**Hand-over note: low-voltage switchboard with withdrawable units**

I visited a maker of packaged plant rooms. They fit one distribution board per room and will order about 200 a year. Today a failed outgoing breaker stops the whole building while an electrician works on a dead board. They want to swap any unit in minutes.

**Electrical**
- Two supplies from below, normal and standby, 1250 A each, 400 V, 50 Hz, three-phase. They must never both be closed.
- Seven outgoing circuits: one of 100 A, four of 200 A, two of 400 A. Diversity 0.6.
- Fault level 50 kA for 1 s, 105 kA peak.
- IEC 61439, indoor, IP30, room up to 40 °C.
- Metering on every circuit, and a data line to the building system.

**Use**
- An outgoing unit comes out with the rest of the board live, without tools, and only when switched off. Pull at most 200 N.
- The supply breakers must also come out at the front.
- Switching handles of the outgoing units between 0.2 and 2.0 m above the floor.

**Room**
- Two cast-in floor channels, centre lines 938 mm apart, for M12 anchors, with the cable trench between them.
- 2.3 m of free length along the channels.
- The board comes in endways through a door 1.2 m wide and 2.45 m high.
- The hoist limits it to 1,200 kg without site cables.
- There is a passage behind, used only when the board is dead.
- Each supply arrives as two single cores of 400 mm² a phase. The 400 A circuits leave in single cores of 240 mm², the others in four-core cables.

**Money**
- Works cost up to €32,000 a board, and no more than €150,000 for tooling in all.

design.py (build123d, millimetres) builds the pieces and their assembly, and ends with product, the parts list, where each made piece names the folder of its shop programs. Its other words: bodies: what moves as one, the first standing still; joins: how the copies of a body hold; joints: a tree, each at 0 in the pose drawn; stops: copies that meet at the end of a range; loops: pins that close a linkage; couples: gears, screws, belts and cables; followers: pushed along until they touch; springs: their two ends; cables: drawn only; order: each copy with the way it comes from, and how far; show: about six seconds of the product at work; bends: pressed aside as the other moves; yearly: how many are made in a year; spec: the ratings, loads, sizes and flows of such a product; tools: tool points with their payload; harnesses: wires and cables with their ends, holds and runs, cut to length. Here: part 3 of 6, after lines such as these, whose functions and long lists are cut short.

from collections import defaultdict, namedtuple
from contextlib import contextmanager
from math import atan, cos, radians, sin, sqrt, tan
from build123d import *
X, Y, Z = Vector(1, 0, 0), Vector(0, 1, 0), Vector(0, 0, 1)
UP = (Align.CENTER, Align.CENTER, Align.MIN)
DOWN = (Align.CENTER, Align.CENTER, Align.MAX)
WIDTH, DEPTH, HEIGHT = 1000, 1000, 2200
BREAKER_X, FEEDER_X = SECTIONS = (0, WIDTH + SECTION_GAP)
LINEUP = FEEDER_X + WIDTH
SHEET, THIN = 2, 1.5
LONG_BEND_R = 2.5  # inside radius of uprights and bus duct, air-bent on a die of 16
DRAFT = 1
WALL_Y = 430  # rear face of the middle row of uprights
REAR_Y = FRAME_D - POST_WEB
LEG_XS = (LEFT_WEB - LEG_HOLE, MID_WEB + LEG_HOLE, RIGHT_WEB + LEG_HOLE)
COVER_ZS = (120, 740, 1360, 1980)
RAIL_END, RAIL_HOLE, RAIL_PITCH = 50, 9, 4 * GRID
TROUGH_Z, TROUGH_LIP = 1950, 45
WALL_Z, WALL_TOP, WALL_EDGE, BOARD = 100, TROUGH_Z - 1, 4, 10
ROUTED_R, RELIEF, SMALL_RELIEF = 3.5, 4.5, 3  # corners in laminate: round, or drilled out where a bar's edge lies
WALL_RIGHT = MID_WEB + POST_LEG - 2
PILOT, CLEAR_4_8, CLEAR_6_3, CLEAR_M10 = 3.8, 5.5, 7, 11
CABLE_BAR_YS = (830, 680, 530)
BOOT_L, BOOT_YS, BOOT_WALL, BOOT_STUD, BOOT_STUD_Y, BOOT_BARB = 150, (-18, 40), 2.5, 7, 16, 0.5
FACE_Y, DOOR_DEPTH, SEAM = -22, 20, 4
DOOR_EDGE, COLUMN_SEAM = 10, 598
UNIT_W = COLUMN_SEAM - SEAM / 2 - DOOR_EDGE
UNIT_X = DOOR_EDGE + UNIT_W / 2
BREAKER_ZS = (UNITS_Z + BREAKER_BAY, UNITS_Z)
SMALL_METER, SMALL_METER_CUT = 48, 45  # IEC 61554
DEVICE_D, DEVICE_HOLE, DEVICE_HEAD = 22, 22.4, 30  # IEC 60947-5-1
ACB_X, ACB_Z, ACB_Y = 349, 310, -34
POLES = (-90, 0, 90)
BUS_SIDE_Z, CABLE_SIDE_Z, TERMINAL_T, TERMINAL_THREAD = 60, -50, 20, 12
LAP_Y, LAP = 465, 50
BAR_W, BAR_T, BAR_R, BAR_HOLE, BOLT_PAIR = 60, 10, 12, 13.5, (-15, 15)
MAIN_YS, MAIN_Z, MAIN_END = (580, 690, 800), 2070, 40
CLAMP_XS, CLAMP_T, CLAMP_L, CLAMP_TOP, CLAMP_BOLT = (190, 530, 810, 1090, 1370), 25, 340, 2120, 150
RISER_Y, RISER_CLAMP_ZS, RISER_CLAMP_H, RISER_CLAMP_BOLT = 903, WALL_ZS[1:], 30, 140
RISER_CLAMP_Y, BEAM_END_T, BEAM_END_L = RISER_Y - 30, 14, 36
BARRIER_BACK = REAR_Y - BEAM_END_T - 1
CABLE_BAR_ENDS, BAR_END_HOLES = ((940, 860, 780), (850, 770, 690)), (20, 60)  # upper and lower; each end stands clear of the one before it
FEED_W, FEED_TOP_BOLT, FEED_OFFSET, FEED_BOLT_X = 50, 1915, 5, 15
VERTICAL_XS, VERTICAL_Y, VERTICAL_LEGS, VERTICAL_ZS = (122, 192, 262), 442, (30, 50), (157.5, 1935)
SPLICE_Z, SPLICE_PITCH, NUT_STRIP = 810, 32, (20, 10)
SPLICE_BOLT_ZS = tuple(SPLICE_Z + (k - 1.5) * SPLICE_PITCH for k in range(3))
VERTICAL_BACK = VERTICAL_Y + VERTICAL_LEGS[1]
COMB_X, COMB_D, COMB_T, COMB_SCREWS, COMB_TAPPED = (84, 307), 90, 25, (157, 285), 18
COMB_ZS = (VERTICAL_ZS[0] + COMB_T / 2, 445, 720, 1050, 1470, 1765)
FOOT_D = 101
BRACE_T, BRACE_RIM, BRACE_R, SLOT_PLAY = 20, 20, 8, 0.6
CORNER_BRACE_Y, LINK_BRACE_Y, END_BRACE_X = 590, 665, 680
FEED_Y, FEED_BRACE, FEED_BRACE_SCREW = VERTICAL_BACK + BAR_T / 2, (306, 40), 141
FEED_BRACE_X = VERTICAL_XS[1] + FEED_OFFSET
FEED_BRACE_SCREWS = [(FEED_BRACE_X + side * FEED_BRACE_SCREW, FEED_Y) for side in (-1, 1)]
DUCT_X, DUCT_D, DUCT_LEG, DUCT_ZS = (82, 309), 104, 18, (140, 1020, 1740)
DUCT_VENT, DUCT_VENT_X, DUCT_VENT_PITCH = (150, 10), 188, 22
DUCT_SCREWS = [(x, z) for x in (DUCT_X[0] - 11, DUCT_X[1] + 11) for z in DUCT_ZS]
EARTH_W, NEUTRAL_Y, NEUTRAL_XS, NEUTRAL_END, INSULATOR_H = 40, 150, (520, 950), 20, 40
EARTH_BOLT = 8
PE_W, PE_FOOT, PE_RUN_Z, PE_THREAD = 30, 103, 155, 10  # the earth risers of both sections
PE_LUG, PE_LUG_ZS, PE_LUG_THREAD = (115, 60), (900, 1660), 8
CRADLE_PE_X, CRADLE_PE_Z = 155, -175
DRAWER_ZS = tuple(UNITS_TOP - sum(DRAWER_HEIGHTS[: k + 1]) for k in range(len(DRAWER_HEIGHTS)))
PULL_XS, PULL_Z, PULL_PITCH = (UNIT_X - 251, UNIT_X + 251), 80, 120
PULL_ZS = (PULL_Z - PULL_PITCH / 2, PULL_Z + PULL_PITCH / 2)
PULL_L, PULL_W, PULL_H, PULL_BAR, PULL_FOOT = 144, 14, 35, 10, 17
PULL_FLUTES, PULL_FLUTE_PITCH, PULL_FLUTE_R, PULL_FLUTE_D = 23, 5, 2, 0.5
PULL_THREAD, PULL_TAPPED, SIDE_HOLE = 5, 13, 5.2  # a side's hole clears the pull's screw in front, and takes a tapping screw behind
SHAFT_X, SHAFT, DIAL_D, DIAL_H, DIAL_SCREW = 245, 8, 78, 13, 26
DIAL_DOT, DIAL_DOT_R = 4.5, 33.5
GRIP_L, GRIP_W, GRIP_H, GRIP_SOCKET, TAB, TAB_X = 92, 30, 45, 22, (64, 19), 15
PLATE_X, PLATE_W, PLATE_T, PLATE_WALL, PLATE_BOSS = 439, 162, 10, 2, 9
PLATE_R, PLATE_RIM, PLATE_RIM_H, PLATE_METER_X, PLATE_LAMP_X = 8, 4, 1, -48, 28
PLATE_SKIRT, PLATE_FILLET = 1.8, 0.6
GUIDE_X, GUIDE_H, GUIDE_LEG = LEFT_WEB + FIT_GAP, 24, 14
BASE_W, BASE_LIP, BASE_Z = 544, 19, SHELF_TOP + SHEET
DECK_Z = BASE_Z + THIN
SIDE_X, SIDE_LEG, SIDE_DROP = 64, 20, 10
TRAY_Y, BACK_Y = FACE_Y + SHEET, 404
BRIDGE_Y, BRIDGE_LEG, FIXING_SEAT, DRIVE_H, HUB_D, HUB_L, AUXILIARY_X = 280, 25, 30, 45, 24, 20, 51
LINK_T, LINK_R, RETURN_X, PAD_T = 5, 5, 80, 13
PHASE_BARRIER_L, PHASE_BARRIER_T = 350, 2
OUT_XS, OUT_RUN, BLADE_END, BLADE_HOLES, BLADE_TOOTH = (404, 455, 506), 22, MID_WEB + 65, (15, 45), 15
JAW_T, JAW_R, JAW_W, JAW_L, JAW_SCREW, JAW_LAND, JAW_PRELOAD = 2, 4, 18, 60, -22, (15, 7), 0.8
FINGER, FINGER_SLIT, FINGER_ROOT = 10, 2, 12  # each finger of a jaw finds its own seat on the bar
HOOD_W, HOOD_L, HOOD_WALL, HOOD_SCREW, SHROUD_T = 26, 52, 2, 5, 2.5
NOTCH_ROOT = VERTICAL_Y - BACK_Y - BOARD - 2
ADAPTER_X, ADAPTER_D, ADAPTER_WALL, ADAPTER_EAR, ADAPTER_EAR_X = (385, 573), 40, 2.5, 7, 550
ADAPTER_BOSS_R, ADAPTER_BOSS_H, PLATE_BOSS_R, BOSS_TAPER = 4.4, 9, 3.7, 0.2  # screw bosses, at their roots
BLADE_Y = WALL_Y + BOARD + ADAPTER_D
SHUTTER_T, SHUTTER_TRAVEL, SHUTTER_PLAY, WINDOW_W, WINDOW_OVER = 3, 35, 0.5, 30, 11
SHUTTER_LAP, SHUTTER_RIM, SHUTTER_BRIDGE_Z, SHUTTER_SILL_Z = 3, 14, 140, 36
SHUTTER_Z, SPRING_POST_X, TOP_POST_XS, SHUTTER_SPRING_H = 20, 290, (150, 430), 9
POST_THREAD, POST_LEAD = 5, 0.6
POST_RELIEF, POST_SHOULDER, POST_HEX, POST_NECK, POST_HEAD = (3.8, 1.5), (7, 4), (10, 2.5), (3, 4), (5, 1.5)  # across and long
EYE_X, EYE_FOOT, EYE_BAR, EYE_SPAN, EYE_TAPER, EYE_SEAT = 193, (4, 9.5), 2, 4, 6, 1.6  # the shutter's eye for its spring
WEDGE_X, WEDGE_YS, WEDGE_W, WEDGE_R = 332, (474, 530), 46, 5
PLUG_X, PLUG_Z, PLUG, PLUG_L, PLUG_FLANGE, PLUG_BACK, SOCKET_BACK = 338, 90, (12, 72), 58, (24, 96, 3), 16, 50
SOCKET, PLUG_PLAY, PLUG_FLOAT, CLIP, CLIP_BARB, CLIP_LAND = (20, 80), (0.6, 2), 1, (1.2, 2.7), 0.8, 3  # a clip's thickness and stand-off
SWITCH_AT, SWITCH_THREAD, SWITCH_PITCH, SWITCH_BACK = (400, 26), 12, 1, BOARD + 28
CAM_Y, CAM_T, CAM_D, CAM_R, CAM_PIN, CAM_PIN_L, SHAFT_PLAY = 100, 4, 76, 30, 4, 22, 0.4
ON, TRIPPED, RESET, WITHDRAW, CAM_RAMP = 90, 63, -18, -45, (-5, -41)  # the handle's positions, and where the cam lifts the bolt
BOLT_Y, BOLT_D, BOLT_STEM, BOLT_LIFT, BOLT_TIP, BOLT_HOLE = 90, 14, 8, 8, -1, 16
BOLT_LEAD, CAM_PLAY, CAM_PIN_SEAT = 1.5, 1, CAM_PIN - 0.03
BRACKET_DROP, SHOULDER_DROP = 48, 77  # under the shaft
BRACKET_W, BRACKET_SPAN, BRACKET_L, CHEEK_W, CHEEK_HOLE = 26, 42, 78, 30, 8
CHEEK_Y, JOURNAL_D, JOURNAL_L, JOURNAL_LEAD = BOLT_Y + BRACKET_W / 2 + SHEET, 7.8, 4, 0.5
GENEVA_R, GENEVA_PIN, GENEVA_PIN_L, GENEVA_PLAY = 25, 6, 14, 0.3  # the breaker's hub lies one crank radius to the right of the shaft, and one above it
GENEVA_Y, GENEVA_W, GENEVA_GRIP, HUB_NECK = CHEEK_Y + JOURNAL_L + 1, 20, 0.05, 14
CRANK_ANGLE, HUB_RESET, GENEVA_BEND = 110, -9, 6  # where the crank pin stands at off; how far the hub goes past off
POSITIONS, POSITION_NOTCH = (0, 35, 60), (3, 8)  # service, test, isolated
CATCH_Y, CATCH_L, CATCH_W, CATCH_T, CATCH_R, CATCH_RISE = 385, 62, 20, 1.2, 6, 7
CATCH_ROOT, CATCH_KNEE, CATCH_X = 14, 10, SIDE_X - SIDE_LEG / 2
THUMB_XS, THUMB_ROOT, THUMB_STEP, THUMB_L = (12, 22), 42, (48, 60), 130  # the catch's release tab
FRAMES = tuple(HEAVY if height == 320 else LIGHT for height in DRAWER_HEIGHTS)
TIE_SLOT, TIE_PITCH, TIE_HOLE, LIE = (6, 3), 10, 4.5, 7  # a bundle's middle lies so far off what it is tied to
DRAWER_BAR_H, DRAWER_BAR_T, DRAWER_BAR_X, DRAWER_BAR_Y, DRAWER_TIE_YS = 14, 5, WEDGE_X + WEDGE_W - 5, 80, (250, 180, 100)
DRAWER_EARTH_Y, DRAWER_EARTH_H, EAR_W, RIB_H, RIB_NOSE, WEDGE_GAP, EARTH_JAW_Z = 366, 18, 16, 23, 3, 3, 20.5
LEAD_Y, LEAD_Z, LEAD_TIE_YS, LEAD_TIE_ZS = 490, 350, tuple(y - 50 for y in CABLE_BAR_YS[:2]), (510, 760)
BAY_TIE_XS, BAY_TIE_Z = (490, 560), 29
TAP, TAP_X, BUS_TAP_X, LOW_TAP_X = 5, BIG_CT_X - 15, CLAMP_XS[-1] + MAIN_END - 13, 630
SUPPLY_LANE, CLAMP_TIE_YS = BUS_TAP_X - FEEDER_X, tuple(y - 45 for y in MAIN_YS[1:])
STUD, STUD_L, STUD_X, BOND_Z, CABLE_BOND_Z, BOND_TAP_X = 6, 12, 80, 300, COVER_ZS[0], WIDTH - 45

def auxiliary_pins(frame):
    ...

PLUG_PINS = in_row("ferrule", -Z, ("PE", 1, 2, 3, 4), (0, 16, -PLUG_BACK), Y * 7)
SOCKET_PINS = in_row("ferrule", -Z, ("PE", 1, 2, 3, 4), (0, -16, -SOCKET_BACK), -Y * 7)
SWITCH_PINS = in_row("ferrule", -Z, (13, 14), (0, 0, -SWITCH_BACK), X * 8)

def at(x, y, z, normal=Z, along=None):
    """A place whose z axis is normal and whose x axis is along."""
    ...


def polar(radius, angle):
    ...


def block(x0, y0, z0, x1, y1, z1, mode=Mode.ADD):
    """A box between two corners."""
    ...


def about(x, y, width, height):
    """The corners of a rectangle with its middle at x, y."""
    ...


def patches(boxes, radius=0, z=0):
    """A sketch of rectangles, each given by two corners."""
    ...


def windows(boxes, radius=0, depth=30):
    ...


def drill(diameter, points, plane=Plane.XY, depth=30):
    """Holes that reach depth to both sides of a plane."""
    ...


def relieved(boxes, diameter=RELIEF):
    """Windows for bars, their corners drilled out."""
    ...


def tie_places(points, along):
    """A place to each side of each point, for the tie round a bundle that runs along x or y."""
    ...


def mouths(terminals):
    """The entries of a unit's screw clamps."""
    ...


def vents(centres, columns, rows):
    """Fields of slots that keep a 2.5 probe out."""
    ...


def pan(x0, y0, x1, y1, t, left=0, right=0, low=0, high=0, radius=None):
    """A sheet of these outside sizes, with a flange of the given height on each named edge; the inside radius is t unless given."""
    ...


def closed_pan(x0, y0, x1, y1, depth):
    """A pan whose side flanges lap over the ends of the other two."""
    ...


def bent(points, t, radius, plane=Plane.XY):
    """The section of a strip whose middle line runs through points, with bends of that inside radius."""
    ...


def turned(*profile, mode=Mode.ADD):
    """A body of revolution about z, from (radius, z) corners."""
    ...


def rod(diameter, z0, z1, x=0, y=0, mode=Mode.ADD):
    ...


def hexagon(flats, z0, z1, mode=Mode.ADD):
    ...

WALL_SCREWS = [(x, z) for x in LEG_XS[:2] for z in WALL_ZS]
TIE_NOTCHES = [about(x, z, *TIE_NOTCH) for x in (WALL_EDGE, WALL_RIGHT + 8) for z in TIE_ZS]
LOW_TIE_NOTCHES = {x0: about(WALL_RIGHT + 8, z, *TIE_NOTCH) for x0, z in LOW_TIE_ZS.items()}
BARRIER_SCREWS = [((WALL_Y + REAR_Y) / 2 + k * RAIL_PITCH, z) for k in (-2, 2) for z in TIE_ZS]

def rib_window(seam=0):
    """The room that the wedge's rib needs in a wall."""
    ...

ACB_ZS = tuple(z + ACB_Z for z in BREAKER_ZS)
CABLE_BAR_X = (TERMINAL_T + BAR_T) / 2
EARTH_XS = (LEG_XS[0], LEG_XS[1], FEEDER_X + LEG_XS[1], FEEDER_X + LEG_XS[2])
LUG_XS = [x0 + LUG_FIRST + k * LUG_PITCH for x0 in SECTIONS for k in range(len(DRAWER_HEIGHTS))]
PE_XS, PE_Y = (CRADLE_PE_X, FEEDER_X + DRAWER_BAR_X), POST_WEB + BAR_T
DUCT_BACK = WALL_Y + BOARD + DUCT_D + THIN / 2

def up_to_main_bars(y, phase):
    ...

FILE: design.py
def make_cable_bar(phase, ends):
    """From a breaker's terminal into the cable compartment; its end is drilled to DIN 43673, for a two-hole lug on each face."""
    x, y, end = ACB_X + POLES[phase] + CABLE_BAR_X, CABLE_BAR_YS[phase], ends[phase]
    with BuildPart() as part:
        extrude(bent([(x, LAP_Y - LAP / 2), (x, y), (end, y)], BAR_T, BAR_R), BAR_W / 2, both=True)
        drill(BAR_HOLE, [(LAP_Y, e) for e in BOLT_PAIR], Plane.YZ.offset(x))
        drill(BAR_HOLE, [(end - e, 0) for e in BAR_END_HOLES], Plane.XZ.offset(-y))
        drill(TAP, [(TAP_X, 0)], Plane.XZ.offset(-y))
        if phase == 0:
            drill(TAP, [(CORNER_BRACE_Y, 0)], Plane.YZ.offset(x))
            if ends == CABLE_BAR_ENDS[0]:
                drill(TAP, [(END_BRACE_X, 0)], Plane.XZ.offset(-y))
    return part.part


def make_brace(count, pitch):
    """Slid over the cable bars, it holds them apart in a short circuit; a screw draws it against the first bar's outer face."""
    half = (BAR_W + SLOT_PLAY) / 2
    slots = [(max(k * pitch - SLOT_PLAY / 2, 0), -half, k * pitch + BAR_T + SLOT_PLAY / 2, half) for k in range(count)]
    outline = (-BRACE_RIM, -BAR_W / 2 - BRACE_RIM, (count - 1) * pitch + BAR_T + BRACE_RIM, BAR_W / 2 + BRACE_RIM)
    with BuildPart() as part:
        extrude(patches([outline], BRACE_R), BRACE_T / 2, both=True)
        relieved(slots)
        drill(TAP + 0.5, [(0, 0)], Plane.YZ.offset(-BRACE_RIM), BRACE_RIM)
    return part.part


def make_corner_brace():
    return make_brace(2, POLES[1] - POLES[0])


def make_end_brace():
    return make_brace(3, CABLE_BAR_YS[0] - CABLE_BAR_YS[1])


def make_link_brace():
    """Holds the three bars apart that leave a cradle for the risers, so that a short circuit doesn't lever its terminals."""
    slots = [(0, x - POLES[0] - (BAR_W + SLOT_PLAY) / 2, BAR_T + SLOT_PLAY, x - POLES[0] + (BAR_W + SLOT_PLAY) / 2) for x in POLES]
    outline = (-BRACE_RIM, -BAR_W / 2 - BRACE_RIM, BAR_T + BRACE_RIM, POLES[-1] - POLES[0] + BAR_W / 2 + BRACE_RIM)
    with BuildPart() as part:
        extrude(patches([outline], BRACE_R), BRACE_T / 2, both=True)
        relieved(slots)
        drill(TAP + 0.5, [(0, 0)], Plane.YZ.offset(-BRACE_RIM), BRACE_RIM)
    return part.part


def make_feed_link(phase):
    """From the main bars down the back of a vertical bar, which it doubles as far as the two lowest bays."""
    with BuildPart() as part:
        extrude(bent([(FEED_Y, SPLICE_BOLT_ZS[0] - SPLICE_PITCH / 2), *up_to_main_bars(FEED_Y, phase)], BAR_T, BAR_R, Plane.YZ), FEED_W / 2, both=True)
        drill(CLEAR_M10, [(FEED_BOLT_X - FEED_OFFSET, z) for z in (*SPLICE_BOLT_ZS, FEED_TOP_BOLT)], Plane.XZ, DEPTH)
        drill(BAR_HOLE, [(0, MAIN_Z + e) for e in BOLT_PAIR], Plane.XZ, DEPTH)
    return part.part


def make_feed_brace():
    """Spans the trough's window and holds the feed links apart."""
    with BuildPart() as part:
        extrude(patches([about(FEED_BRACE_X, FEED_Y, *FEED_BRACE)], BRACE_R), BRACE_T)
        relieved([about(x + FEED_OFFSET, FEED_Y, FEED_W + SLOT_PLAY, BAR_T + SLOT_PLAY) for x in VERTICAL_XS])
        drill(CLEAR_4_8, FEED_BRACE_SCREWS)
    return part.part


def vertical_section(x, play=0):
    """The two legs of a vertical bar; the long one points at the drawers."""
    x0, y1 = x - LINK_T / 2 - play, VERTICAL_BACK + play
    return [(x0, VERTICAL_Y - play, x + LINK_T / 2 + play, y1), (x0, VERTICAL_BACK - LINK_T - play, x0 + VERTICAL_LEGS[0] + 2 * play, y1)]


def make_vertical_bar(upper):
    """Each bar is in two lengths that fit the plating bath, one standing on the other, spliced by its feed link."""
    z0, z1 = (SPLICE_Z, VERTICAL_ZS[1]) if upper else (VERTICAL_ZS[0], SPLICE_Z)
    with BuildPart() as part:
        extrude(patches(vertical_section(0), z=z0), z1 - z0)
        drill(CLEAR_M10, [(FEED_BOLT_X, z) for z in (*SPLICE_BOLT_ZS, FEED_TOP_BOLT) if z0 < z < z1], Plane.XZ, DEPTH)
    return part.part


def make_nut_strip():
    """Lies inside the angle and spreads the pressure of the splice's bolts, which are torqued from behind."""
    with BuildPart() as part:
        Box(len(SPLICE_BOLT_ZS) * SPLICE_PITCH, *NUT_STRIP, align=UP)
        drill(10, [(z - SPLICE_BOLT_ZS[1], 0) for z in SPLICE_BOLT_ZS])
    return part.part


def make_earth_bar():
    with BuildPart() as part:
        pan(WALL_EDGE, -EARTH_W / 2, LINEUP - WALL_EDGE, EARTH_W / 2, BAR_T)
        drill(EARTH_BOLT, [(x, 0) for x in EARTH_XS])
        drill(PE_THREAD, [(x, 0) for x in PE_XS])
        drill(CLEAR_M10, [(x, 0) for x in LUG_XS])
        drill(TAP, [(x0 + x, 0) for x0 in SECTIONS for x in (LOW_TAP_X, BOND_TAP_X)])
    return part.part


def make_cradle_earth_bar():
    """Rises from the earth bar through both shelves to the lug of each cradle."""
    lugs = [z + CRADLE_PE_Z for z in ACB_ZS]
    with BuildPart() as part:
        pan(PE_FOOT, -PE_W / 2, lugs[0] + PE_W / 2, PE_W / 2, BAR_T)
        drill(CLEAR_M10, [(z, 0) for z in (COVER_ZS[0], *lugs)])
    return part.part


def make_feeder_earth_bar():
    """From the earth bar over the neutral and up behind the bays, where it carries a jaw for each drawer's earth blade."""
    front, rear = PE_Y + BAR_T / 2, DUCT_BACK - BAR_T / 2
    with BuildPart() as part:
        way = [(front, PE_FOOT), (front, PE_RUN_Z), (rear, PE_RUN_Z), (rear, DRAWER_ZS[0] + EARTH_JAW_Z + PE_W)]
        extrude(bent(way, BAR_T, BAR_R, Plane.YZ), PE_W / 2, both=True)
        drill(CLEAR_M10, [(0, COVER_ZS[0])], Plane.XZ.offset(-front))
        drill(PE_LUG_THREAD, [(0, z) for z in PE_LUG_ZS], Plane.XZ.offset(-rear))
    return part.part


def make_duct_lug():
    """Spot-welded to the bus duct's back: it carries the earth riser, and so earths the duct."""
    length, height = PE_LUG
    with BuildPart() as part:
        extrude(patches([(PE_W / 2 - length, -height / 2, PE_W / 2, height / 2)], 4), -SHEET)
        drill(RAIL_HOLE, [(0, 0)])
    return part.part


def make_neutral_bar():
    with BuildPart() as part:
        pan(NEUTRAL_XS[0] - NEUTRAL_END, -EARTH_W / 2, FEEDER_X + NEUTRAL_XS[1] + NEUTRAL_END, EARTH_W / 2, BAR_T)
        drill(RAIL_HOLE, [(x0 + x, 0) for x0 in SECTIONS for x in NEUTRAL_XS])
        drill(CLEAR_M10, [(x, 0) for x in LUG_XS])
        drill(TAP, [(x0 + LOW_TAP_X, 0) for x0 in SECTIONS])
    return part.part


def make_bus_clamp(z0, z1):
    """The lower or upper half of a clamp; the bolts draw them onto the edges of the main bars."""
    with BuildPart() as part:
        block(MAIN_YS[1] - CLAMP_L / 2, z0, -CLAMP_T / 2, MAIN_YS[1] + CLAMP_L / 2, z1, CLAMP_T / 2)
        relieved([about(y + side * BAR_T, MAIN_Z, BAR_T + 0.4, BAR_W) for y in MAIN_YS for side in (-1, 1)])
        drill(11, [(MAIN_YS[1] + side * CLAMP_BOLT, 0) for side in (-1, 1)], Plane.XZ, HEIGHT)
    return part.part


def make_lower_bus_clamp():
    return make_bus_clamp(TROUGH_Z + THIN, MAIN_Z - 0.5)


def make_upper_bus_clamp():
    with BuildPart() as part:
        add(make_bus_clamp(MAIN_Z + 0.5, CLAMP_TOP))
        drill(TIE_HOLE, [(y, CLAMP_TOP - LIE) for y in CLAMP_TIE_YS])
    return part.part


def make_riser_beam(ahead=0):
    """Lies behind the risers, on the rear uprights; its ends are stepped down for the screws."""
    with BuildPart() as part:
        block(WALL_EDGE, REAR_Y - BEAM_END_T, -RISER_CLAMP_H / 2, WALL_RIGHT, REAR_Y, RISER_CLAMP_H / 2)
        block(WALL_EDGE + BEAM_END_L, RISER_Y + BAR_T / 2 - ahead, -RISER_CLAMP_H / 2, WALL_RIGHT - BEAM_END_L, REAR_Y, RISER_CLAMP_H / 2)
        fillet(part.edges().filter_by(Axis.Z).group_by(Axis.Y)[1].sort_by(Axis.X)[1:3], 6)
        drill(CLEAR_6_3, [(x, 0) for x in LEG_XS[:2]], Plane.XZ, DEPTH)
        drill(CLEAR_M10, [(ACB_X + side * RISER_CLAMP_BOLT, 0) for side in (-1, 1)], Plane.XZ, DEPTH)
    return part.part


def make_riser_clamp():
    """Its notches are 0.5 shallower than the risers, so that the bolts press these onto the beam."""
    with BuildPart() as part:
        block(ACB_X - RISER_CLAMP_BOLT - 20, RISER_CLAMP_Y, -RISER_CLAMP_H / 2, ACB_X + RISER_CLAMP_BOLT + 20, RISER_Y + BAR_T / 2 - 0.5, RISER_CLAMP_H / 2)
        relieved([about(ACB_X + x, RISER_Y + BAR_T / 2, BAR_W + 0.4, 2 * BAR_T) for x in POLES])
        drill(CLEAR_M10, [(ACB_X + side * RISER_CLAMP_BOLT, 0) for side in (-1, 1)], Plane.XZ, DEPTH)
    return part.part


def make_bar_barrier():
    """Parts the risers from the cable compartment and carries the cable bars in its slots."""
    with BuildPart() as part:
        pan(WALL_Y + 3, WALL_Z, BARRIER_BACK, WALL_TOP, BOARD)
        relieved([about(y, z + CABLE_SIDE_Z, BAR_T + SLOT_PLAY, BAR_W + SLOT_PLAY) for y in CABLE_BAR_YS for z in ACB_ZS])
        drill(CLEAR_6_3, BARRIER_SCREWS)
        drill(TIE_HOLE, tie_places([(y, z + LEAD_Z) for y in LEAD_TIE_YS for z in BREAKER_ZS], X))
        drill(TIE_HOLE, tie_places([(LEAD_Y, z + h) for h in LEAD_TIE_ZS for z in BREAKER_ZS], Y))
    return part.part


def make_comb(upper, tapped=True):
    """The vertical bars are threaded through its slots, which the bus wall closes in front; an upper one takes the feed links too."""
    front, inset, play = WALL_Y + BOARD, SMALL_RELIEF / 3, SLOT_PLAY / 2
    with BuildPart() as part:
        block(COMB_X[0], front, -COMB_T / 2, COMB_X[1], front + COMB_D, COMB_T / 2)
        for x in VERTICAL_XS:
            (x0, _, x1, y1), (_, y0, x2, _) = vertical_section(x, play)
            corners = [(x0 + inset, y1 - inset)]
            if upper:
                left, face, x2, y1 = link = about(x + FEED_OFFSET, FEED_Y, FEED_W + SLOT_PLAY, BAR_T + SLOT_PLAY)
                corners = [(left + inset, face + inset), (left + inset, y1 - inset)]
                windows([link])
            windows([(x0, front, x1, y1), (x0, y0, x2, y1)])
            drill(SMALL_RELIEF, [*corners, (x2 - inset, y1 - inset), (x2 - inset, y0 + inset)])
        if tapped:
            drill(TAP, [(x, 0) for x in COMB_SCREWS], Plane.XZ.offset(-front), COMB_TAPPED)
    return part.part


def make_bar_foot():
    """Bonded under the lowest comb with epoxy: the vertical bars stand on it, and it shuts their duct from below."""
    with BuildPart() as part:
        extrude(patches([(COMB_X[0], WALL_Y + BOARD, COMB_X[1], WALL_Y + BOARD + FOOT_D)], ROUTED_R), -BOARD)
    return part.part

def levels(frame):
    """The heights of a drawer's three poles."""
    return [frame.z + k * frame.pitch for k in (-1, 0, 1)]


def jaw_places(frame):
    return [*zip(VERTICAL_XS, levels(frame)), *zip(OUT_XS, levels(frame))]


def shutter_posts(frame):
    return [(SPRING_POST_X, SHUTTER_Z), *((x, levels(frame)[-1]) for x in TOP_POST_XS)]


def adapter_height(frame):
    return 2 * frame.pitch + frame.link + 22


def adapter_screws(frame):
    """One in the left ear and one in the upper ear, from the middle pole's height."""
    return [(ADAPTER_X[0] - ADAPTER_EAR, 0), (ADAPTER_EAR_X, adapter_height(frame) / 2 + ADAPTER_EAR)]


def clip_window(body, seam=0):
    """The opening in which a half of the control connector floats."""
    return about(PLUG_X, seam + PLUG_Z, body[0] + 2 * PLUG_FLOAT, body[1] + 2 * CLIP[1])


WALL_THREADS = [*DUCT_SCREWS, *((x, z + h) for z, frame in zip(DRAWER_ZS, FRAMES) for x, h in shutter_posts(frame)),
                *((x, z + frame.z + h) for z, frame in zip(DRAWER_ZS, FRAMES) for x, h in adapter_screws(frame))]


def make_bus_wall():
    """The insulating back of the seven bays, with a window for each hood, control socket and wedge."""
    bays = list(zip(DRAWER_ZS, FRAMES))
    with BuildPart() as part:
        pan(WALL_EDGE, WALL_Z, WALL_RIGHT, WALL_TOP, BOARD)
        drill(CLEAR_6_3, WALL_SCREWS)
        drill(CLEAR_4_8, [(x, z) for z in COMB_ZS for x in COMB_SCREWS])
        drill(TAP, WALL_THREADS)
        drill(TIE_HOLE, tie_places([(x, z + BAY_TIE_Z) for z in DRAWER_ZS for x in BAY_TIE_XS], X))
        drill(SWITCH_THREAD, [(SWITCH_AT[0], z + SWITCH_AT[1]) for z in DRAWER_ZS])
        hoods = [about(x, z + h, WINDOW_W, frame.link + WINDOW_OVER) for z, frame in bays for x, h in jaw_places(frame)]
        sockets = [clip_window(SOCKET, z) for z in DRAWER_ZS]
        earth = about(DRAWER_BAR_X, WALL_Z, PE_W + 2 * WEDGE_GAP, 2 * (PE_RUN_Z - WALL_Z + WEDGE_GAP) + BAR_T)
        wedges = [about(WEDGE_X + WEDGE_W / 2, z + BASE_Z + THIN / 2, WEDGE_W + 2 * WEDGE_GAP, THIN + 2 * WEDGE_GAP) for z in DRAWER_ZS]
        windows([*hoods, *sockets, earth, *wedges, *map(rib_window, DRAWER_ZS), *TIE_NOTCHES, LOW_TIE_NOTCHES[FEEDER_X]], ROUTED_R)
    return part.part


def make_blade_barrier():
    """Parts the vertical bars' duct from the cable compartment; its notches carry the outgoing blades and back them up."""
    with BuildPart() as part:
        pan(BLADE_Y - BLADE_TOOTH, WALL_Z, BARRIER_BACK, WALL_TOP, BOARD)
        notches = [(z + h, (frame.link + SLOT_PLAY) / 2) for z, frame in zip(DRAWER_ZS, FRAMES) for h in levels(frame)]
        relieved([(WALL_Y, z - half, BLADE_Y + LINK_T, z + half) for z, half in notches])
        drill(CLEAR_6_3, BARRIER_SCREWS)
        drill(BOOT_STUD, [(BLADE_Y + y, z + frame.z + h) for z, frame in zip(DRAWER_ZS, FRAMES) for y, h in boot_studs(frame)])
    return part.part


def make_bus_duct():
    """The steel hat that closes the vertical bars in from behind; its slots air each room between two combs, and keep a finger out."""
    (x0, x1), y0, y1 = DUCT_X, WALL_Y + BOARD + THIN / 2, WALL_Y + BOARD + DUCT_D
    with BuildPart() as part:
        way = [(x0 - DUCT_LEG, y0), (x0, y0), (x0, y1), (x1, y1), (x1, y0), (x1 + DUCT_LEG, y0)]
        extrude(bent(way, THIN, LONG_BEND_R, Plane.XY.offset(WALL_Z)), WALL_TOP - WALL_Z, dir=Z)
        drill(CLEAR_4_8, DUCT_SCREWS, Plane.XZ.offset(-y0))
        with Locations(at(DUCT_VENT_X, y1, (WALL_Z + WALL_TOP) / 2, Y)), GridLocations(0, DUCT_VENT_PITCH, 1, (WALL_TOP - WALL_Z) // DUCT_VENT_PITCH - 2):
            Box(*DUCT_VENT, 3 * THIN, mode=Mode.SUBTRACT)
    return part.part


# Drawer bays


def make_guide():
    with BuildPart() as part:
        pan(*about(0, 0, WALL_Y - 10, GUIDE_H), SHEET, low=GUIDE_LEG, high=GUIDE_LEG)
    return part.part


def make_shutter(frame, cored=True):
    """Drawn open; its spring, hooked into a moulded eye, slides it to the right over the windows of all six fixed contacts."""
    (left, line_end), (load_start, right) = ((xs[0] - WINDOW_W / 2 - SHUTTER_TRAVEL - SHUTTER_LAP, xs[-1] - WINDOW_W / 2) for xs in (VERTICAL_XS, OUT_XS))
    height, foot = frame.link + WINDOW_OVER, BASE_Z - 1
    top = levels(frame)[-1] + height / 2 + SHUTTER_RIM
    with BuildPart() as part:
        with BuildSketch() as outline:
            add(patches([(left, foot, line_end, top), (left, foot, WEDGE_X, SHUTTER_Z + 10), (left, SHUTTER_BRIDGE_Z, right, top), (load_start, SHUTTER_SILL_Z, right, top)]))
            fillet(outline.vertices().sort_by_distance((WEDGE_X, foot))[1:], ROUTED_R)  # the drawer's wedge pushes the square corner
            add(patches([about(x, z, WINDOW_W, height) for x, z in jaw_places(frame)[:-1]], ROUTED_R), mode=Mode.SUBTRACT)
            with Locations(*[(x - SHUTTER_TRAVEL / 2, z) for x, z in shutter_posts(frame)]):
                SlotOverall(SHUTTER_TRAVEL + POST_SHOULDER[0] + 0.2, POST_SHOULDER[0] + 0.4, mode=Mode.SUBTRACT)
        extrude(amount=SHUTTER_T)
        extrude(patches([about(EYE_X, SHUTTER_Z, *EYE_FOOT)], z=SHUTTER_T), SHUTTER_SPRING_H + EYE_BAR / 2 - SHUTTER_T, taper=EYE_TAPER)
        if cored:
            with BuildSketch(Plane.YZ.offset(EYE_X)), Locations((SHUTTER_Z, 0)):
                Trapezoid(EYE_SPAN, SHUTTER_SPRING_H - EYE_BAR / 2, 90 - DRAFT, align=(Align.CENTER, Align.MIN))
            extrude(amount=EYE_FOOT[0] / 2, both=True, mode=Mode.SUBTRACT)
    return part.part


def make_shutter_post():
    """Screwed into the bus wall: the shutter slides on its shoulder, and the spring hooks into its neck."""
    hex_z = POST_SHOULDER[1]
    neck_z = hex_z + POST_HEX[1]
    head_z = neck_z + POST_NECK[1]
    with BuildPart() as part:
        rod(POST_THREAD, -BOARD, -POST_RELIEF[1])
        chamfer(part.edges().sort_by(Axis.Z)[0], POST_LEAD)
        rod(POST_RELIEF[0], -POST_RELIEF[1], 0)
        rod(POST_SHOULDER[0], 0, hex_z)
        hexagon(POST_HEX[0], hex_z, neck_z)
        rod(POST_NECK[0], neck_z, head_z)
        rod(POST_HEAD[0], head_z, head_z + POST_HEAD[1])
    return part.part


def make_adapter(frame):
    """The box behind the bus wall that holds the three outgoing blades and bears them up to the barrier; it is drawn along -z."""
    (x0, x1), height, wall = ADAPTER_X, adapter_height(frame), ADAPTER_WALL
    poles = [(x, z - frame.z) for x, z in jaw_places(frame)[3:]]
    with BuildPart() as part:
        extrude(patches([(x0, -height / 2, x1, height / 2)], 2 * wall), -ADAPTER_D, taper=DRAFT)
        extrude(patches([about(x0, 0, 4 * ADAPTER_EAR, 20), about(ADAPTER_EAR_X, height / 2, 20, 4 * ADAPTER_EAR)], 4), -wall)
        fillet(part.edges().filter_by(lambda edge: edge.is_interior), 0.4 * wall)
        extrude(patches([(x0 + wall, wall - height / 2, x1 - wall, height / 2 - wall)], wall), wall - ADAPTER_D, taper=DRAFT, mode=Mode.SUBTRACT)
        outside, inside = part.faces().filter_by(Plane.XY).sort_by(Axis.Z)[:2]
        fillet(outside.edges() + inside.edges(), wall / 2)
        with Locations(*[(x - JAW_SCREW, z, wall - ADAPTER_D) for x, z in poles]):
            Cone(ADAPTER_BOSS_R, ADAPTER_BOSS_R - BOSS_TAPER, ADAPTER_BOSS_H, align=UP)
        fillet(part.edges(Select.LAST).group_by(Axis.Z)[0], 0.4 * wall)
        with Locations(*[(x - JAW_SCREW, z, -ADAPTER_D) for x, z in poles]):
            Cone(PILOT / 2 - 0.05, PILOT / 2 + 0.1, wall + ADAPTER_BOSS_H, align=UP, mode=Mode.SUBTRACT)
        drill(CLEAR_4_8, adapter_screws(frame))
        windows([(x - LINK_T / 2 - 0.3, z - frame.link / 2 - 0.3, x + LINK_T / 2 + LINK_R, z + frame.link / 2 + 0.3) for x, z in poles], 0.7, ADAPTER_D)
    return part.part


def make_blade(frame, phase):
    """An outgoing fixed contact, pinched between adapter and barrier; its long leg is drilled at the end to DIN 43673 for a lug that lies in line with it."""
    y, length = BLADE_Y + LINK_T / 2, BLADE_END - OUT_XS[phase]
    with BuildPart() as part:
        extrude(bent([(0, VERTICAL_Y), (0, y), (length, y)], LINK_T, LINK_R), frame.link / 2, both=True)
        drill(CLEAR_4_8, [(-JAW_SCREW, 0)], Plane.XZ.offset(-y))
        drill(frame.thread + 1, [(length - x, 0) for x in BLADE_HOLES], Plane.XZ.offset(-y))
    return part.part


def boot_studs(frame):
    return [(BOOT_STUD_Y, side * (1.5 * frame.pitch + BOOT_STUD / 2)) for side in (-1, 1)]


def make_terminal_boot(frame):
    """Shuts each terminal and lug of one feeder in a cell of its own. Its studs snap into the barrier; its end is pierced on site for the cores."""
    (y0, y1), wall, r = BOOT_YS, BOOT_WALL, BOOT_STUD / 2
    half = (3 * frame.pitch + wall) / 2
    with BuildPart() as part:
        extrude(patches([(y0 - wall, -half, y1 + wall, half)], 2 * wall), BOOT_L, taper=DRAFT / 4)
        with Locations(*boot_studs(frame)):
            Cylinder(r + 1.5, 2 * wall, align=UP)
            Cylinder(r, BOARD, align=DOWN)
            with Locations((0, 0, -BOARD)):
                Cone(r - 1.5, r + BOOT_BARB, r, align=DOWN)
        cells = [about((y0 + y1) / 2, z - frame.z, y1 - y0, frame.pitch - wall) for z in levels(frame)]
        extrude(patches(cells, wall), BOOT_L - wall, taper=DRAFT / 4, mode=Mode.SUBTRACT)
        fillet(part.edges().group_by(Axis.Z)[-1], wall)
    return part.part


def plug_flange(body):
    """The flange and the two sprung clips between which a half of the control connector floats in its wall."""
    extrude(patches([about(0, 0, *PLUG_FLANGE[:2])], 2), PLUG_FLANGE[2])
    edge, tip = body[1] / 2 + CLIP[1], -BOARD - 2 * CLIP_LAND
    with BuildSketch(Plane.YZ) as clips:
        Polygon((edge - CLIP[0], 0), (edge - CLIP[0], tip), (edge - 0.4, tip), (edge + CLIP_BARB, -BOARD - CLIP_LAND),
                (edge + CLIP_BARB, -BOARD), (edge, -BOARD), (edge, 0), align=None)
        mirror(about=Plane.YZ)
    extrude(clips.sketch, body[0] / 2 - ROUTED_R, both=True)


def make_control_plug():
    """A tongue with sixteen sliding contacts a side, long enough to stay made in the test position."""
    with BuildPart() as part:
        plug_flange(PLUG)
        Box(*PLUG, PLUG_L, align=UP)
        chamfer(part.edges().group_by(Axis.Z)[-1], 2)
        extrude(patches([about(0, 0, *PLUG)], 3), -PLUG_BACK)
        mouths(PLUG_PINS)
    return part.part


def make_control_socket():
    with BuildPart() as part:
        plug_flange(SOCKET)
        extrude(patches([about(0, 0, *SOCKET)], 3, -SOCKET_BACK), SOCKET_BACK + 6)
        windows([about(0, 0, PLUG[0] + PLUG_PLAY[0], PLUG[1] + PLUG_PLAY[1])], depth=43)
        mouths(SOCKET_PINS)
    return part.part


def make_position_switch():
    """A plunger switch, drawn in one piece, as the drawer's rear wall presses it."""
    with BuildPart() as part:
        rod(18, -SWITCH_BACK, -BOARD - 4)
        mouths(SWITCH_PINS)
        hexagon(19, -BOARD - 4, -BOARD)
        rod(SWITCH_THREAD, -BOARD, 10)
        rod(7, 10, WALL_Y - BACK_Y - BOARD)
    return part.part


# Drawers, in the section's x and y and above their seam


def make_drawer_base():
    """Seen from below. Its lips run in the guides, and the wedge at its rear opens the shutter."""
    (root, tip), right = WEDGE_YS, WEDGE_X + WEDGE_W
    with BuildPart() as part:
        pan(UNIT_X - BASE_W / 2, -BACK_Y, UNIT_X + BASE_W / 2, -TRAY_Y - 3, THIN, left=BASE_LIP, right=BASE_LIP)
        with BuildSketch() as wedge:
            Polygon((WEDGE_X, -BACK_Y), (WEDGE_X, -root), (WEDGE_X + SHUTTER_TRAVEL + 2, -tip), (right, -tip), (right, -BACK_Y), align=None)
            fillet(wedge.vertices().group_by(Axis.Y)[0], WEDGE_R)
        extrude(amount=THIN, dir=-Z)
        drill(BOLT_D + 0.3, [(SHAFT_X, -BOLT_Y)])
    return part.part


def make_drawer_side(height):
    """The same piece serves left and right. A notch comes level with the neighbours' fronts at test and another at isolated."""
    half, middle = (BACK_Y - TRAY_Y) / 2, (BACK_Y + TRAY_Y) / 2
    with BuildPart() as part:
        pan(-half, DECK_Z, half, height - SIDE_DROP, THIN, SIDE_LEG, SIDE_LEG, SIDE_LEG, SIDE_LEG)
        drill(SIDE_HOLE, [(z, PULL_XS[0] - SIDE_X) for z in PULL_ZS], Plane.YZ, DEPTH)
        with Locations(*[(end * (middle - FACE_Y - out), 0, -SIDE_LEG) for end in (-1, 1) for out in POSITIONS[1:]]):
            Box(POSITION_NOTCH[0], 2 * height, 2 * POSITION_NOTCH[1], mode=Mode.SUBTRACT)
        vents([(0, height / 2)], 3, 6)
    return part.part


def breaker_fixings(frame):
    return [(SHAFT_X + side * frame.fixing, frame.z + side * frame.pitch / 2) for side in (-1, 1)]


def make_bridge(frame):
    """The upright plate that carries the breaker."""
    half = frame.fixing + 20
    with BuildPart() as part:
        pan(SHAFT_X - half, DECK_Z, SHAFT_X + half, frame.z + frame.w / 2 - 5, SHEET, BRIDGE_LEG, BRIDGE_LEG, BRIDGE_LEG)
        drill(PILOT, breaker_fixings(frame))
    return part.part


def make_drawer_back(frame):
    """The insulating rear wall that carries the six jaws."""
    with BuildPart() as part:
        pan(PULL_XS[0] - 9, DECK_Z + 1, PULL_XS[1] + 9, frame.back_h, BOARD)
        windows([about(x, z, JAW_W + 3, frame.link + 3) for x, z in jaw_places(frame)], ROUTED_R)
        windows([clip_window(PLUG), rib_window()], ROUTED_R)
        drill(HOOD_SCREW + 0.5, [(x + JAW_SCREW, z) for x, z in jaw_places(frame)])
        drill(CLEAR_6_3, [(x, z) for x in PULL_XS for z in PULL_ZS])
    return part.part


def make_drawer_link(frame, pole):
    """From a terminal of the breaker round to a jaw: poles 0 to 2 come in, 3 to 5 go out."""
    jaw, side = jaw_places(frame)[pole][0], -1 if pole < 3 else 1
    terminal, front, back = SHAFT_X + side * frame.terminal, BRIDGE_Y - frame.pad - LINK_T / 2, BACK_Y - LINK_T / 2
    run, end = (RETURN_X, jaw + JAW_W / 2) if pole < 3 else (jaw + OUT_RUN, jaw + JAW_SCREW - 8)
    with BuildPart() as part:
        way = [(SHAFT_X + side * (frame.l / 2 - frame.pocket + 0.5), front), (run, front), (run, back), (end, back)]
        extrude(bent(way, LINK_T, LINK_R), frame.link / 2, both=True)
        drill(frame.thread + 0.5, [(terminal, 0)], Plane.XZ.offset(-front), LINK_T)
        drill(HOOD_SCREW, [(jaw + JAW_SCREW, 0)], Plane.XZ.offset(-back), LINK_T)
    return part.part


def make_jaw(frame):
    """A lyre contact, drawn spread by the bar; free, each leg stands further in by its preload."""
    wide, narrow = (JAW_W - JAW_T) / 2, (LINK_T + JAW_T) / 2
    leg = [(wide, JAW_T / 2), (wide, JAW_L / 2), *((narrow, JAW_L - back) for back in JAW_LAND), (wide, JAW_L)]
    with BuildPart() as part:
        extrude(bent([*[(-x, y) for x, y in leg[::-1]], *leg], JAW_T, JAW_R), frame.link / 2, both=True)
        with BuildSketch(Plane.YZ), Locations((JAW_L, 0)), GridLocations(0, FINGER, 1, frame.link // FINGER - 1):
            SlotOverall(2 * (JAW_L - FINGER_ROOT), FINGER_SLIT)
        extrude(amount=JAW_W, both=True, mode=Mode.SUBTRACT)
    return part.part


def make_shroud(frame, first):
    """Three hoods on one plate, notched for the bars, over the jaws from pole first on."""
    height, poles = frame.link + 7, [(x, -z) for x, z in jaw_places(frame)[first:first + 3]]
    (xa, za), (xb, zb), left, right, half = poles[0], poles[-1], JAW_SCREW - 7, HOOD_W / 2 + 3, height / 2 + 3
    with BuildPart() as part:
        with BuildSketch() as plate:
            Polygon((xa + left, za - half), (xb + left, zb - half), (xb + right, zb - half), (xb + right, zb + half), (xa + right, za + half), (xa + left, za + half), align=None)
            fillet(plate.vertices(), 4)
        extrude(amount=SHROUD_T)
        extrude(patches([about(*pole, HOOD_W, height) for pole in poles], 3), HOOD_L, taper=DRAFT / 2)
        bores = [about(*pole, HOOD_W - 2 * HOOD_WALL, height - 2 * HOOD_WALL) for pole in poles]
        core = extrude(patches(bores, 1), NOTCH_ROOT, taper=DRAFT / 2, mode=Mode.SUBTRACT)
        mirror(core, Plane.XY.offset(NOTCH_ROOT), mode=Mode.SUBTRACT)
        for x, z in poles:
            with BuildSketch(Plane.XZ.offset(-z)):
                Polygon((x - 3.5, NOTCH_ROOT), (x + 3.5, NOTCH_ROOT), (x + 5, HOOD_L), (x - 5, HOOD_L), align=None)
            extrude(amount=height, both=True, mode=Mode.SUBTRACT)
        drill(HOOD_SCREW + 0.5, [(x + JAW_SCREW, z) for x, z in poles])
    return part.part


def breaker_terminals(frame):
    return [(side * frame.terminal, k * frame.pitch) for side in (-1, 1) for k in (-1, 0, 1)]


def make_moulded_breaker(frame):
    """Bought, lying on its side, with an eccentric rotary drive on its face and barriers between its poles at both ends."""
    fixings = [(x - SHAFT_X, z - frame.z) for x, z in breaker_fixings(frame)]
    with BuildPart() as part:
        Box(frame.l, frame.w, frame.d, align=UP)
        with GridLocations(0, frame.pitch, 1, 2):
            Box(PHASE_BARRIER_L, PHASE_BARRIER_T, frame.d, align=UP)
        extrude(patches([about(0, 0, 88, frame.w - 17)], 6), frame.d + DRIVE_H)
        rod(HUB_D + 0.2, frame.d + DRIVE_H - HUB_L, frame.d + DRIVE_H, GENEVA_R, GENEVA_R, Mode.SUBTRACT)
        rod(HUB_D + 6.2, frame.d + DRIVE_H - HUB_L, frame.d + DRIVE_H - HUB_L + 3.1, GENEVA_R, GENEVA_R, Mode.SUBTRACT)
        with Locations((0, 0, frame.pad)), GridLocations(frame.l, frame.pitch, 2, 3):
            Box(2 * frame.pocket, 0.7 * frame.pitch, frame.d, align=UP, mode=Mode.SUBTRACT)
        drill(frame.thread, breaker_terminals(frame), Plane.XY.offset(frame.pad), PAD_T + 5)
        mouths(auxiliary_pins(frame))
        drill(5.4, fixings)
        drill(11, fixings, Plane.XY.offset(frame.d), frame.d - FIXING_SEAT)
    return part.part


def make_drive_hub(frame):
    shoulder = drive_y(frame) - GENEVA_Y - CAM_T
    with BuildPart() as part:
        rod(HUB_D, -HUB_L, 10)
        rod(HUB_D + 6, -HUB_L, 3 - HUB_L)
        rod(HUB_NECK, 0, shoulder)
        Box(SHAFT, SHAFT, drive_y(frame) - CHEEK_Y, align=UP)  # ends just behind the cam, which shuts the fork in
    return part.part


def crank_pin_at(handle, hub):
    """Where the crank pin lies on the fork, with the handle and the breaker's hub turned so far from off."""
    return (Vector(polar(GENEVA_R, CRANK_ANGLE - handle)) - Vector(GENEVA_R, GENEVA_R)).rotate(Axis.Z, -hub)


def make_geneva_fork(broached=True):
    """The crank pin never leaves its slot.

    The straight part switches the breaker; on lies 20 degrees short of dead centre, so that a trip turns the handle back.
    The cranked part drives the hub past off to reset it, and the tail holds it at off while the handle is at withdraw.
    """
    on, off, reset, withdrawn = (crank_pin_at(*pair) for pair in ((ON, ON), (0, 0), (RESET, HUB_RESET), (WITHDRAW, 0)))
    nearest = on.normalized() * (GENEVA_R * (sqrt(2) - 1) - GENEVA_PLAY)
    knee = off + (off - reset) * (on.cross(off).Z / on.cross(reset - off).Z)
    tail = withdrawn + (withdrawn - reset).normalized()
    with BuildPart() as part:
        with BuildSketch():
            Polygon((0, 0), knee, tail, align=None)
            offset(amount=GENEVA_W / 2)
            with BuildLine(mode=Mode.PRIVATE) as track:
                FilletPolyline(nearest, knee, reset, tail, radius=GENEVA_BEND)
            for edge in track.edges():
                SlotArc(edge, GENEVA_PIN + GENEVA_PLAY, mode=Mode.SUBTRACT)
            Rectangle(SHAFT - GENEVA_GRIP, SHAFT - GENEVA_GRIP, mode=Mode.SUBTRACT) if broached else Circle(SHAFT / 2 - 0.25, mode=Mode.SUBTRACT)
        extrude(amount=-CAM_T)
    return part.part


def make_crank_pin():
    with BuildPart() as part:
        rod(GENEVA_PIN, -GENEVA_PIN_L, 0)
    return part.part


def drive_y(frame):
    return BRIDGE_Y - frame.d - DRIVE_H


def make_shaft():
    """It runs from the grip's blind socket to a journal in the bracket's cheek, with play at each end."""
    shoulder = FACE_Y - CHEEK_Y + SHAFT_PLAY
    with BuildPart() as part:
        rod(JOURNAL_D, shoulder - JOURNAL_L, shoulder)
        chamfer(part.edges().sort_by(Axis.Z)[0], JOURNAL_LEAD)
        block(-SHAFT / 2, -SHAFT / 2, shoulder, SHAFT / 2, SHAFT / 2, GRIP_SOCKET - SHAFT_PLAY)
    return part.part


def make_interlock_cam():
    """Its slot keeps the bolt down from on to off, and lifts it onto a dwell at withdraw.

    Between two positions the bolt stands on the shelf, and its pin meets a radial shoulder that bars the handle.
    """
    play, below, (foot, crest) = CAM_PLAY / 2, 270, CAM_RAMP
    with BuildPart() as part:
        with BuildSketch():
            Circle(CAM_D / 2)
            Rectangle(SHAFT + 0.1, SHAFT + 0.1, mode=Mode.SUBTRACT)
            with Locations(polar(GENEVA_R, CRANK_ANGLE)):
                Circle(GENEVA_PIN / 2 + 0.05, mode=Mode.SUBTRACT)
            with BuildLine(mode=Mode.PRIVATE):
                dwell = CenterArc((0, 0), CAM_R - play, below + foot, ON - foot)
                raised = CenterArc((0, 0), CAM_R - play - BOLT_LIFT, below + WITHDRAW, crest - WITHDRAW)
                lift = ThreePointArc(*[polar(CAM_R - play - k * BOLT_LIFT, below + foot + k * (crest - foot)) for k in (0, 0.5, 1)])
                hub = CenterArc((0, 0), CAM_R - BOLT_LIFT - CAM_PIN / 2 - 2 * play, below + crest, foot - crest)
                shoulder, end = Line(hub @ 1, lift @ 0), Line(lift @ 1, hub @ 0)
            make_face([*lift.edges(), *end.edges(), *hub.edges(), *shoulder.edges()], mode=Mode.SUBTRACT)
            for arc in (dwell, lift, raised):
                SlotArc(arc, CAM_PIN + 2 * play, mode=Mode.SUBTRACT)
        extrude(amount=-CAM_T)
    return part.part


def make_interlock_bolt(frame):
    pin, shoulder = frame.z - CAM_R, frame.z - SHOULDER_DROP
    with BuildPart() as part:
        rod(BOLT_D, BOLT_TIP, shoulder)
        chamfer(part.edges().sort_by(Axis.Z)[0], BOLT_LEAD)
        rod(BOLT_STEM, shoulder, pin + 7)
        drill(CAM_PIN_SEAT, [(0, pin)], Plane.XZ)
    return part.part


def make_bolt_bracket(frame):
    """Guides the bolt; its cheek bears the shaft, keeps the pin from swinging and takes a barred handle's torque."""
    foot, top, cheek = DECK_Z + SHEET / 2, frame.z - BRACKET_DROP - SHEET / 2, -BRACKET_W / 2 - 1.5 * SHEET
    half = [(BRACKET_SPAN / 2, top), (BRACKET_SPAN / 2, foot), (BRACKET_L / 2, foot)]
    with BuildPart() as part:
        extrude(bent([*[(-x, z) for x, z in half[::-1]], *half], SHEET, SHEET, Plane.XZ), BRACKET_W / 2, both=True)
        extrude(bent([(0, top), (cheek, top), (cheek, frame.z + CHEEK_W / 2)], SHEET, SHEET, Plane.YZ), CHEEK_W / 2, both=True)
        fillet(part.edges().filter_by(Axis.Y).group_by(Axis.Z)[-1], CHEEK_W / 3)
        with BuildSketch(Plane.XZ), Locations((0, frame.z - CAM_R + BOLT_LIFT / 2)):
            SlotOverall(BOLT_LIFT + CAM_PIN + 3, CAM_PIN + 0.4, rotation=90)
        extrude(amount=BRACKET_W, mode=Mode.SUBTRACT)
        drill(CHEEK_HOLE, [(0, frame.z)], Plane.XZ)
        drill(BOLT_STEM + 0.3, [(0, 0)], depth=frame.z)
    return part.part


def make_catch(left=False):
    """A thin leaf on each side meets the lip of the shelf above. Its tab passes under that lip and stands out in front,
    where the thumb of the hand that carries the drawer presses it down.
    """
    root, knee, tip = Vector(CATCH_ROOT, CATCH_T / 2), Vector(-CATCH_KNEE, CATCH_T / 2), Vector(-CATCH_L, CATCH_RISE)
    fork, crest = (knee + (tip - knee) * (reach - CATCH_KNEE) / (CATCH_L - CATCH_KNEE) for reach in (THUMB_ROOT, THUMB_STEP[0]))
    strips = ((-CATCH_W / 2, THUMB_XS[1], [root, knee, fork]), (-CATCH_W / 2, CATCH_W / 2, [fork, tip]),
              (*THUMB_XS, [fork, crest, (-THUMB_STEP[1], knee.Y), (-THUMB_L, knee.Y)]))
    with BuildPart() as part:
        for x0, x1, way in strips:
            extrude(bent(way, CATCH_T, CATCH_R, Plane.YZ.offset(x0)), x1 - x0, dir=X)
        fillet(part.edges().filter_by(Axis.Z).group_by(Axis.Y)[0], CATCH_R / 2)
        if left:
            mirror(about=Plane.YZ, mode=Mode.REPLACE)
    return part.part


def plate_screws(frame):
    return [(0, side * (frame.plate_h / 2 - PLATE_BOSS)) for side in (-1, 1)]


def make_drawer_front(height, frame):
    with BuildPart() as part:
        closed_pan(DOOR_EDGE, SEAM / 2, DOOR_EDGE + UNIT_W, height - SEAM / 2, -FACE_Y)
        windows([about(PLATE_X, frame.plate_z, PLATE_W - 12, frame.plate_h - 4 * PLATE_BOSS)], 2)
        drill(4, [(PLATE_X + x, frame.plate_z + z) for x, z in plate_screws(frame)])
        drill(CLEAR_4_8, [*((x, z) for x in PULL_XS for z in PULL_ZS), *((SHAFT_X + side * DIAL_SCREW, frame.z) for side in (-1, 1))])
        drill(25, [(SHAFT_X, frame.z)])
    return part.part


def make_pull(drilled=True):
    """A bow with sloped shoulders and a ribbed face, parted along its middle plane."""
    end, inner, under = PULL_L / 2, PULL_L / 2 - PULL_FOOT, PULL_H - PULL_BAR
    half = [(inner - 5, under), (inner, under - 6), (inner, 0), (end, 0), (end, PULL_H - 17), (end - 10, PULL_H)]
    with BuildPart() as part:
        with BuildSketch(Plane.YZ) as outline:
            Polygon(*half, *[(-y, z) for y, z in half[::-1]], align=None)
            fillet(outline.vertices().filter_by(lambda v: v.Y > 1), 4)
        extrude(amount=PULL_W / 2, both=True, taper=DRAFT)
        with Locations(*[at(0, 0, PULL_H + PULL_FLUTE_R - PULL_FLUTE_D, side) for side in (X, -X)]), GridLocations(PULL_FLUTE_PITCH, 0, PULL_FLUTES, 1):
            Cone(PULL_FLUTE_R, PULL_FLUTE_R + PULL_W * tan(radians(DRAFT)), PULL_W, align=UP, mode=Mode.SUBTRACT)
        if drilled:
            drill(PULL_THREAD, [(0, side * PULL_PITCH / 2) for side in (-1, 1)], depth=PULL_TAPPED)
    return part.part


def make_instrument_plate(frame):
    """A shell with a raised rim, which is cored from behind."""
    def outline(inset, z=0):
        return patches([about(0, 0, PLATE_W - 2 * inset, frame.plate_h - 2 * inset)], PLATE_R - inset, z)

    groove = PLATE_T + PLATE_RIM_H - PLATE_WALL
    with BuildPart() as part:
        extrude(outline(0), PLATE_T + PLATE_RIM_H, taper=3 * DRAFT)
        extrude(outline(PLATE_RIM, PLATE_T), PLATE_RIM_H, mode=Mode.SUBTRACT)
        extrude(outline(PLATE_SKIRT), groove, taper=3 * DRAFT, mode=Mode.SUBTRACT)
        extrude(outline(PLATE_RIM - 0.5, groove), -PLATE_RIM_H, taper=45)
        _, _, inside, field, _ = part.faces().filter_by(Plane.XY).sort_by(Axis.Z)
        fillet(inside.edges() + field.edges(), PLATE_FILLET)
        with Locations(*plate_screws(frame)):
            Cone(PLATE_BOSS_R - BOSS_TAPER, PLATE_BOSS_R, PLATE_T - PLATE_WALL, align=UP)
        fillet(part.edges(Select.LAST).group_by(Axis.Z)[-1], PLATE_FILLET)
        drill(2.8, plate_screws(frame), depth=PLATE_T - 1.5)
        windows([about(PLATE_METER_X, 0, SMALL_METER_CUT, SMALL_METER_CUT)], PLATE_FILLET)
        drill(DEVICE_HOLE, [(PLATE_LAMP_X, 0)])
    return part.part


def make_handle_dial():
    """The base of the bought handle, with ticks for on, tripped, off and reset, and a dot at each end of the grip's line at withdraw."""
    with BuildPart() as part:
        turned((10.1, 3.1), (12.1, 3.1), (12.1, 0), (DIAL_D / 2, 0), (DIAL_D / 2, 7), (DIAL_D / 2 - 2, 9), (DIAL_D / 2 - 9, DIAL_H), (10.1, DIAL_H))
        for angle in (ON, TRIPPED, 0, RESET):
            with Locations(Rot(0, 0, 180 - angle)):
                block(DIAL_D / 2 - 8, -0.7, 8.5, DIAL_D / 2, 0.7, DIAL_H, Mode.SUBTRACT)
        drill(DIAL_DOT, [polar(side * DIAL_DOT_R, -WITHDRAW) for side in (-1, 1)], Plane.XY.offset(DIAL_H), DIAL_DOT)
        drill(PILOT, [(side * DIAL_SCREW, 0) for side in (-1, 1)], depth=9)
    return part.part


def make_handle_grip():
    with BuildPart() as part:
        with BuildSketch(Plane.XZ):
            Polygon((-24, DIAL_H + 1), (22, DIAL_H + 1), (38, GRIP_H - 17), (GRIP_L, GRIP_H - 15), (GRIP_L, GRIP_H - 2), (50, GRIP_H), (-24, GRIP_H), align=None)
        extrude(amount=GRIP_W, both=True)
        extrude(patches([(-23, -GRIP_W / 2, GRIP_L - 1, GRIP_W / 2)], 11), GRIP_H, mode=Mode.INTERSECT)
        turned((0, 1), (12, 1), (12, 3), (10, 3), (10, DIAL_H), (DIAL_D / 2 - 9, DIAL_H), (DIAL_D / 2 - 11, DIAL_H + 6), (14, DIAL_H + 14), (0, DIAL_H + 14))
        Box(SHAFT, SHAFT, 2 * GRIP_SOCKET, mode=Mode.SUBTRACT)
        with BuildSketch(Plane.XY.offset(GRIP_H)), Locations((TAB_X, 0)):
            SlotOverall(*TAB)
        extrude(amount=-6, mode=Mode.SUBTRACT)
    return part.part
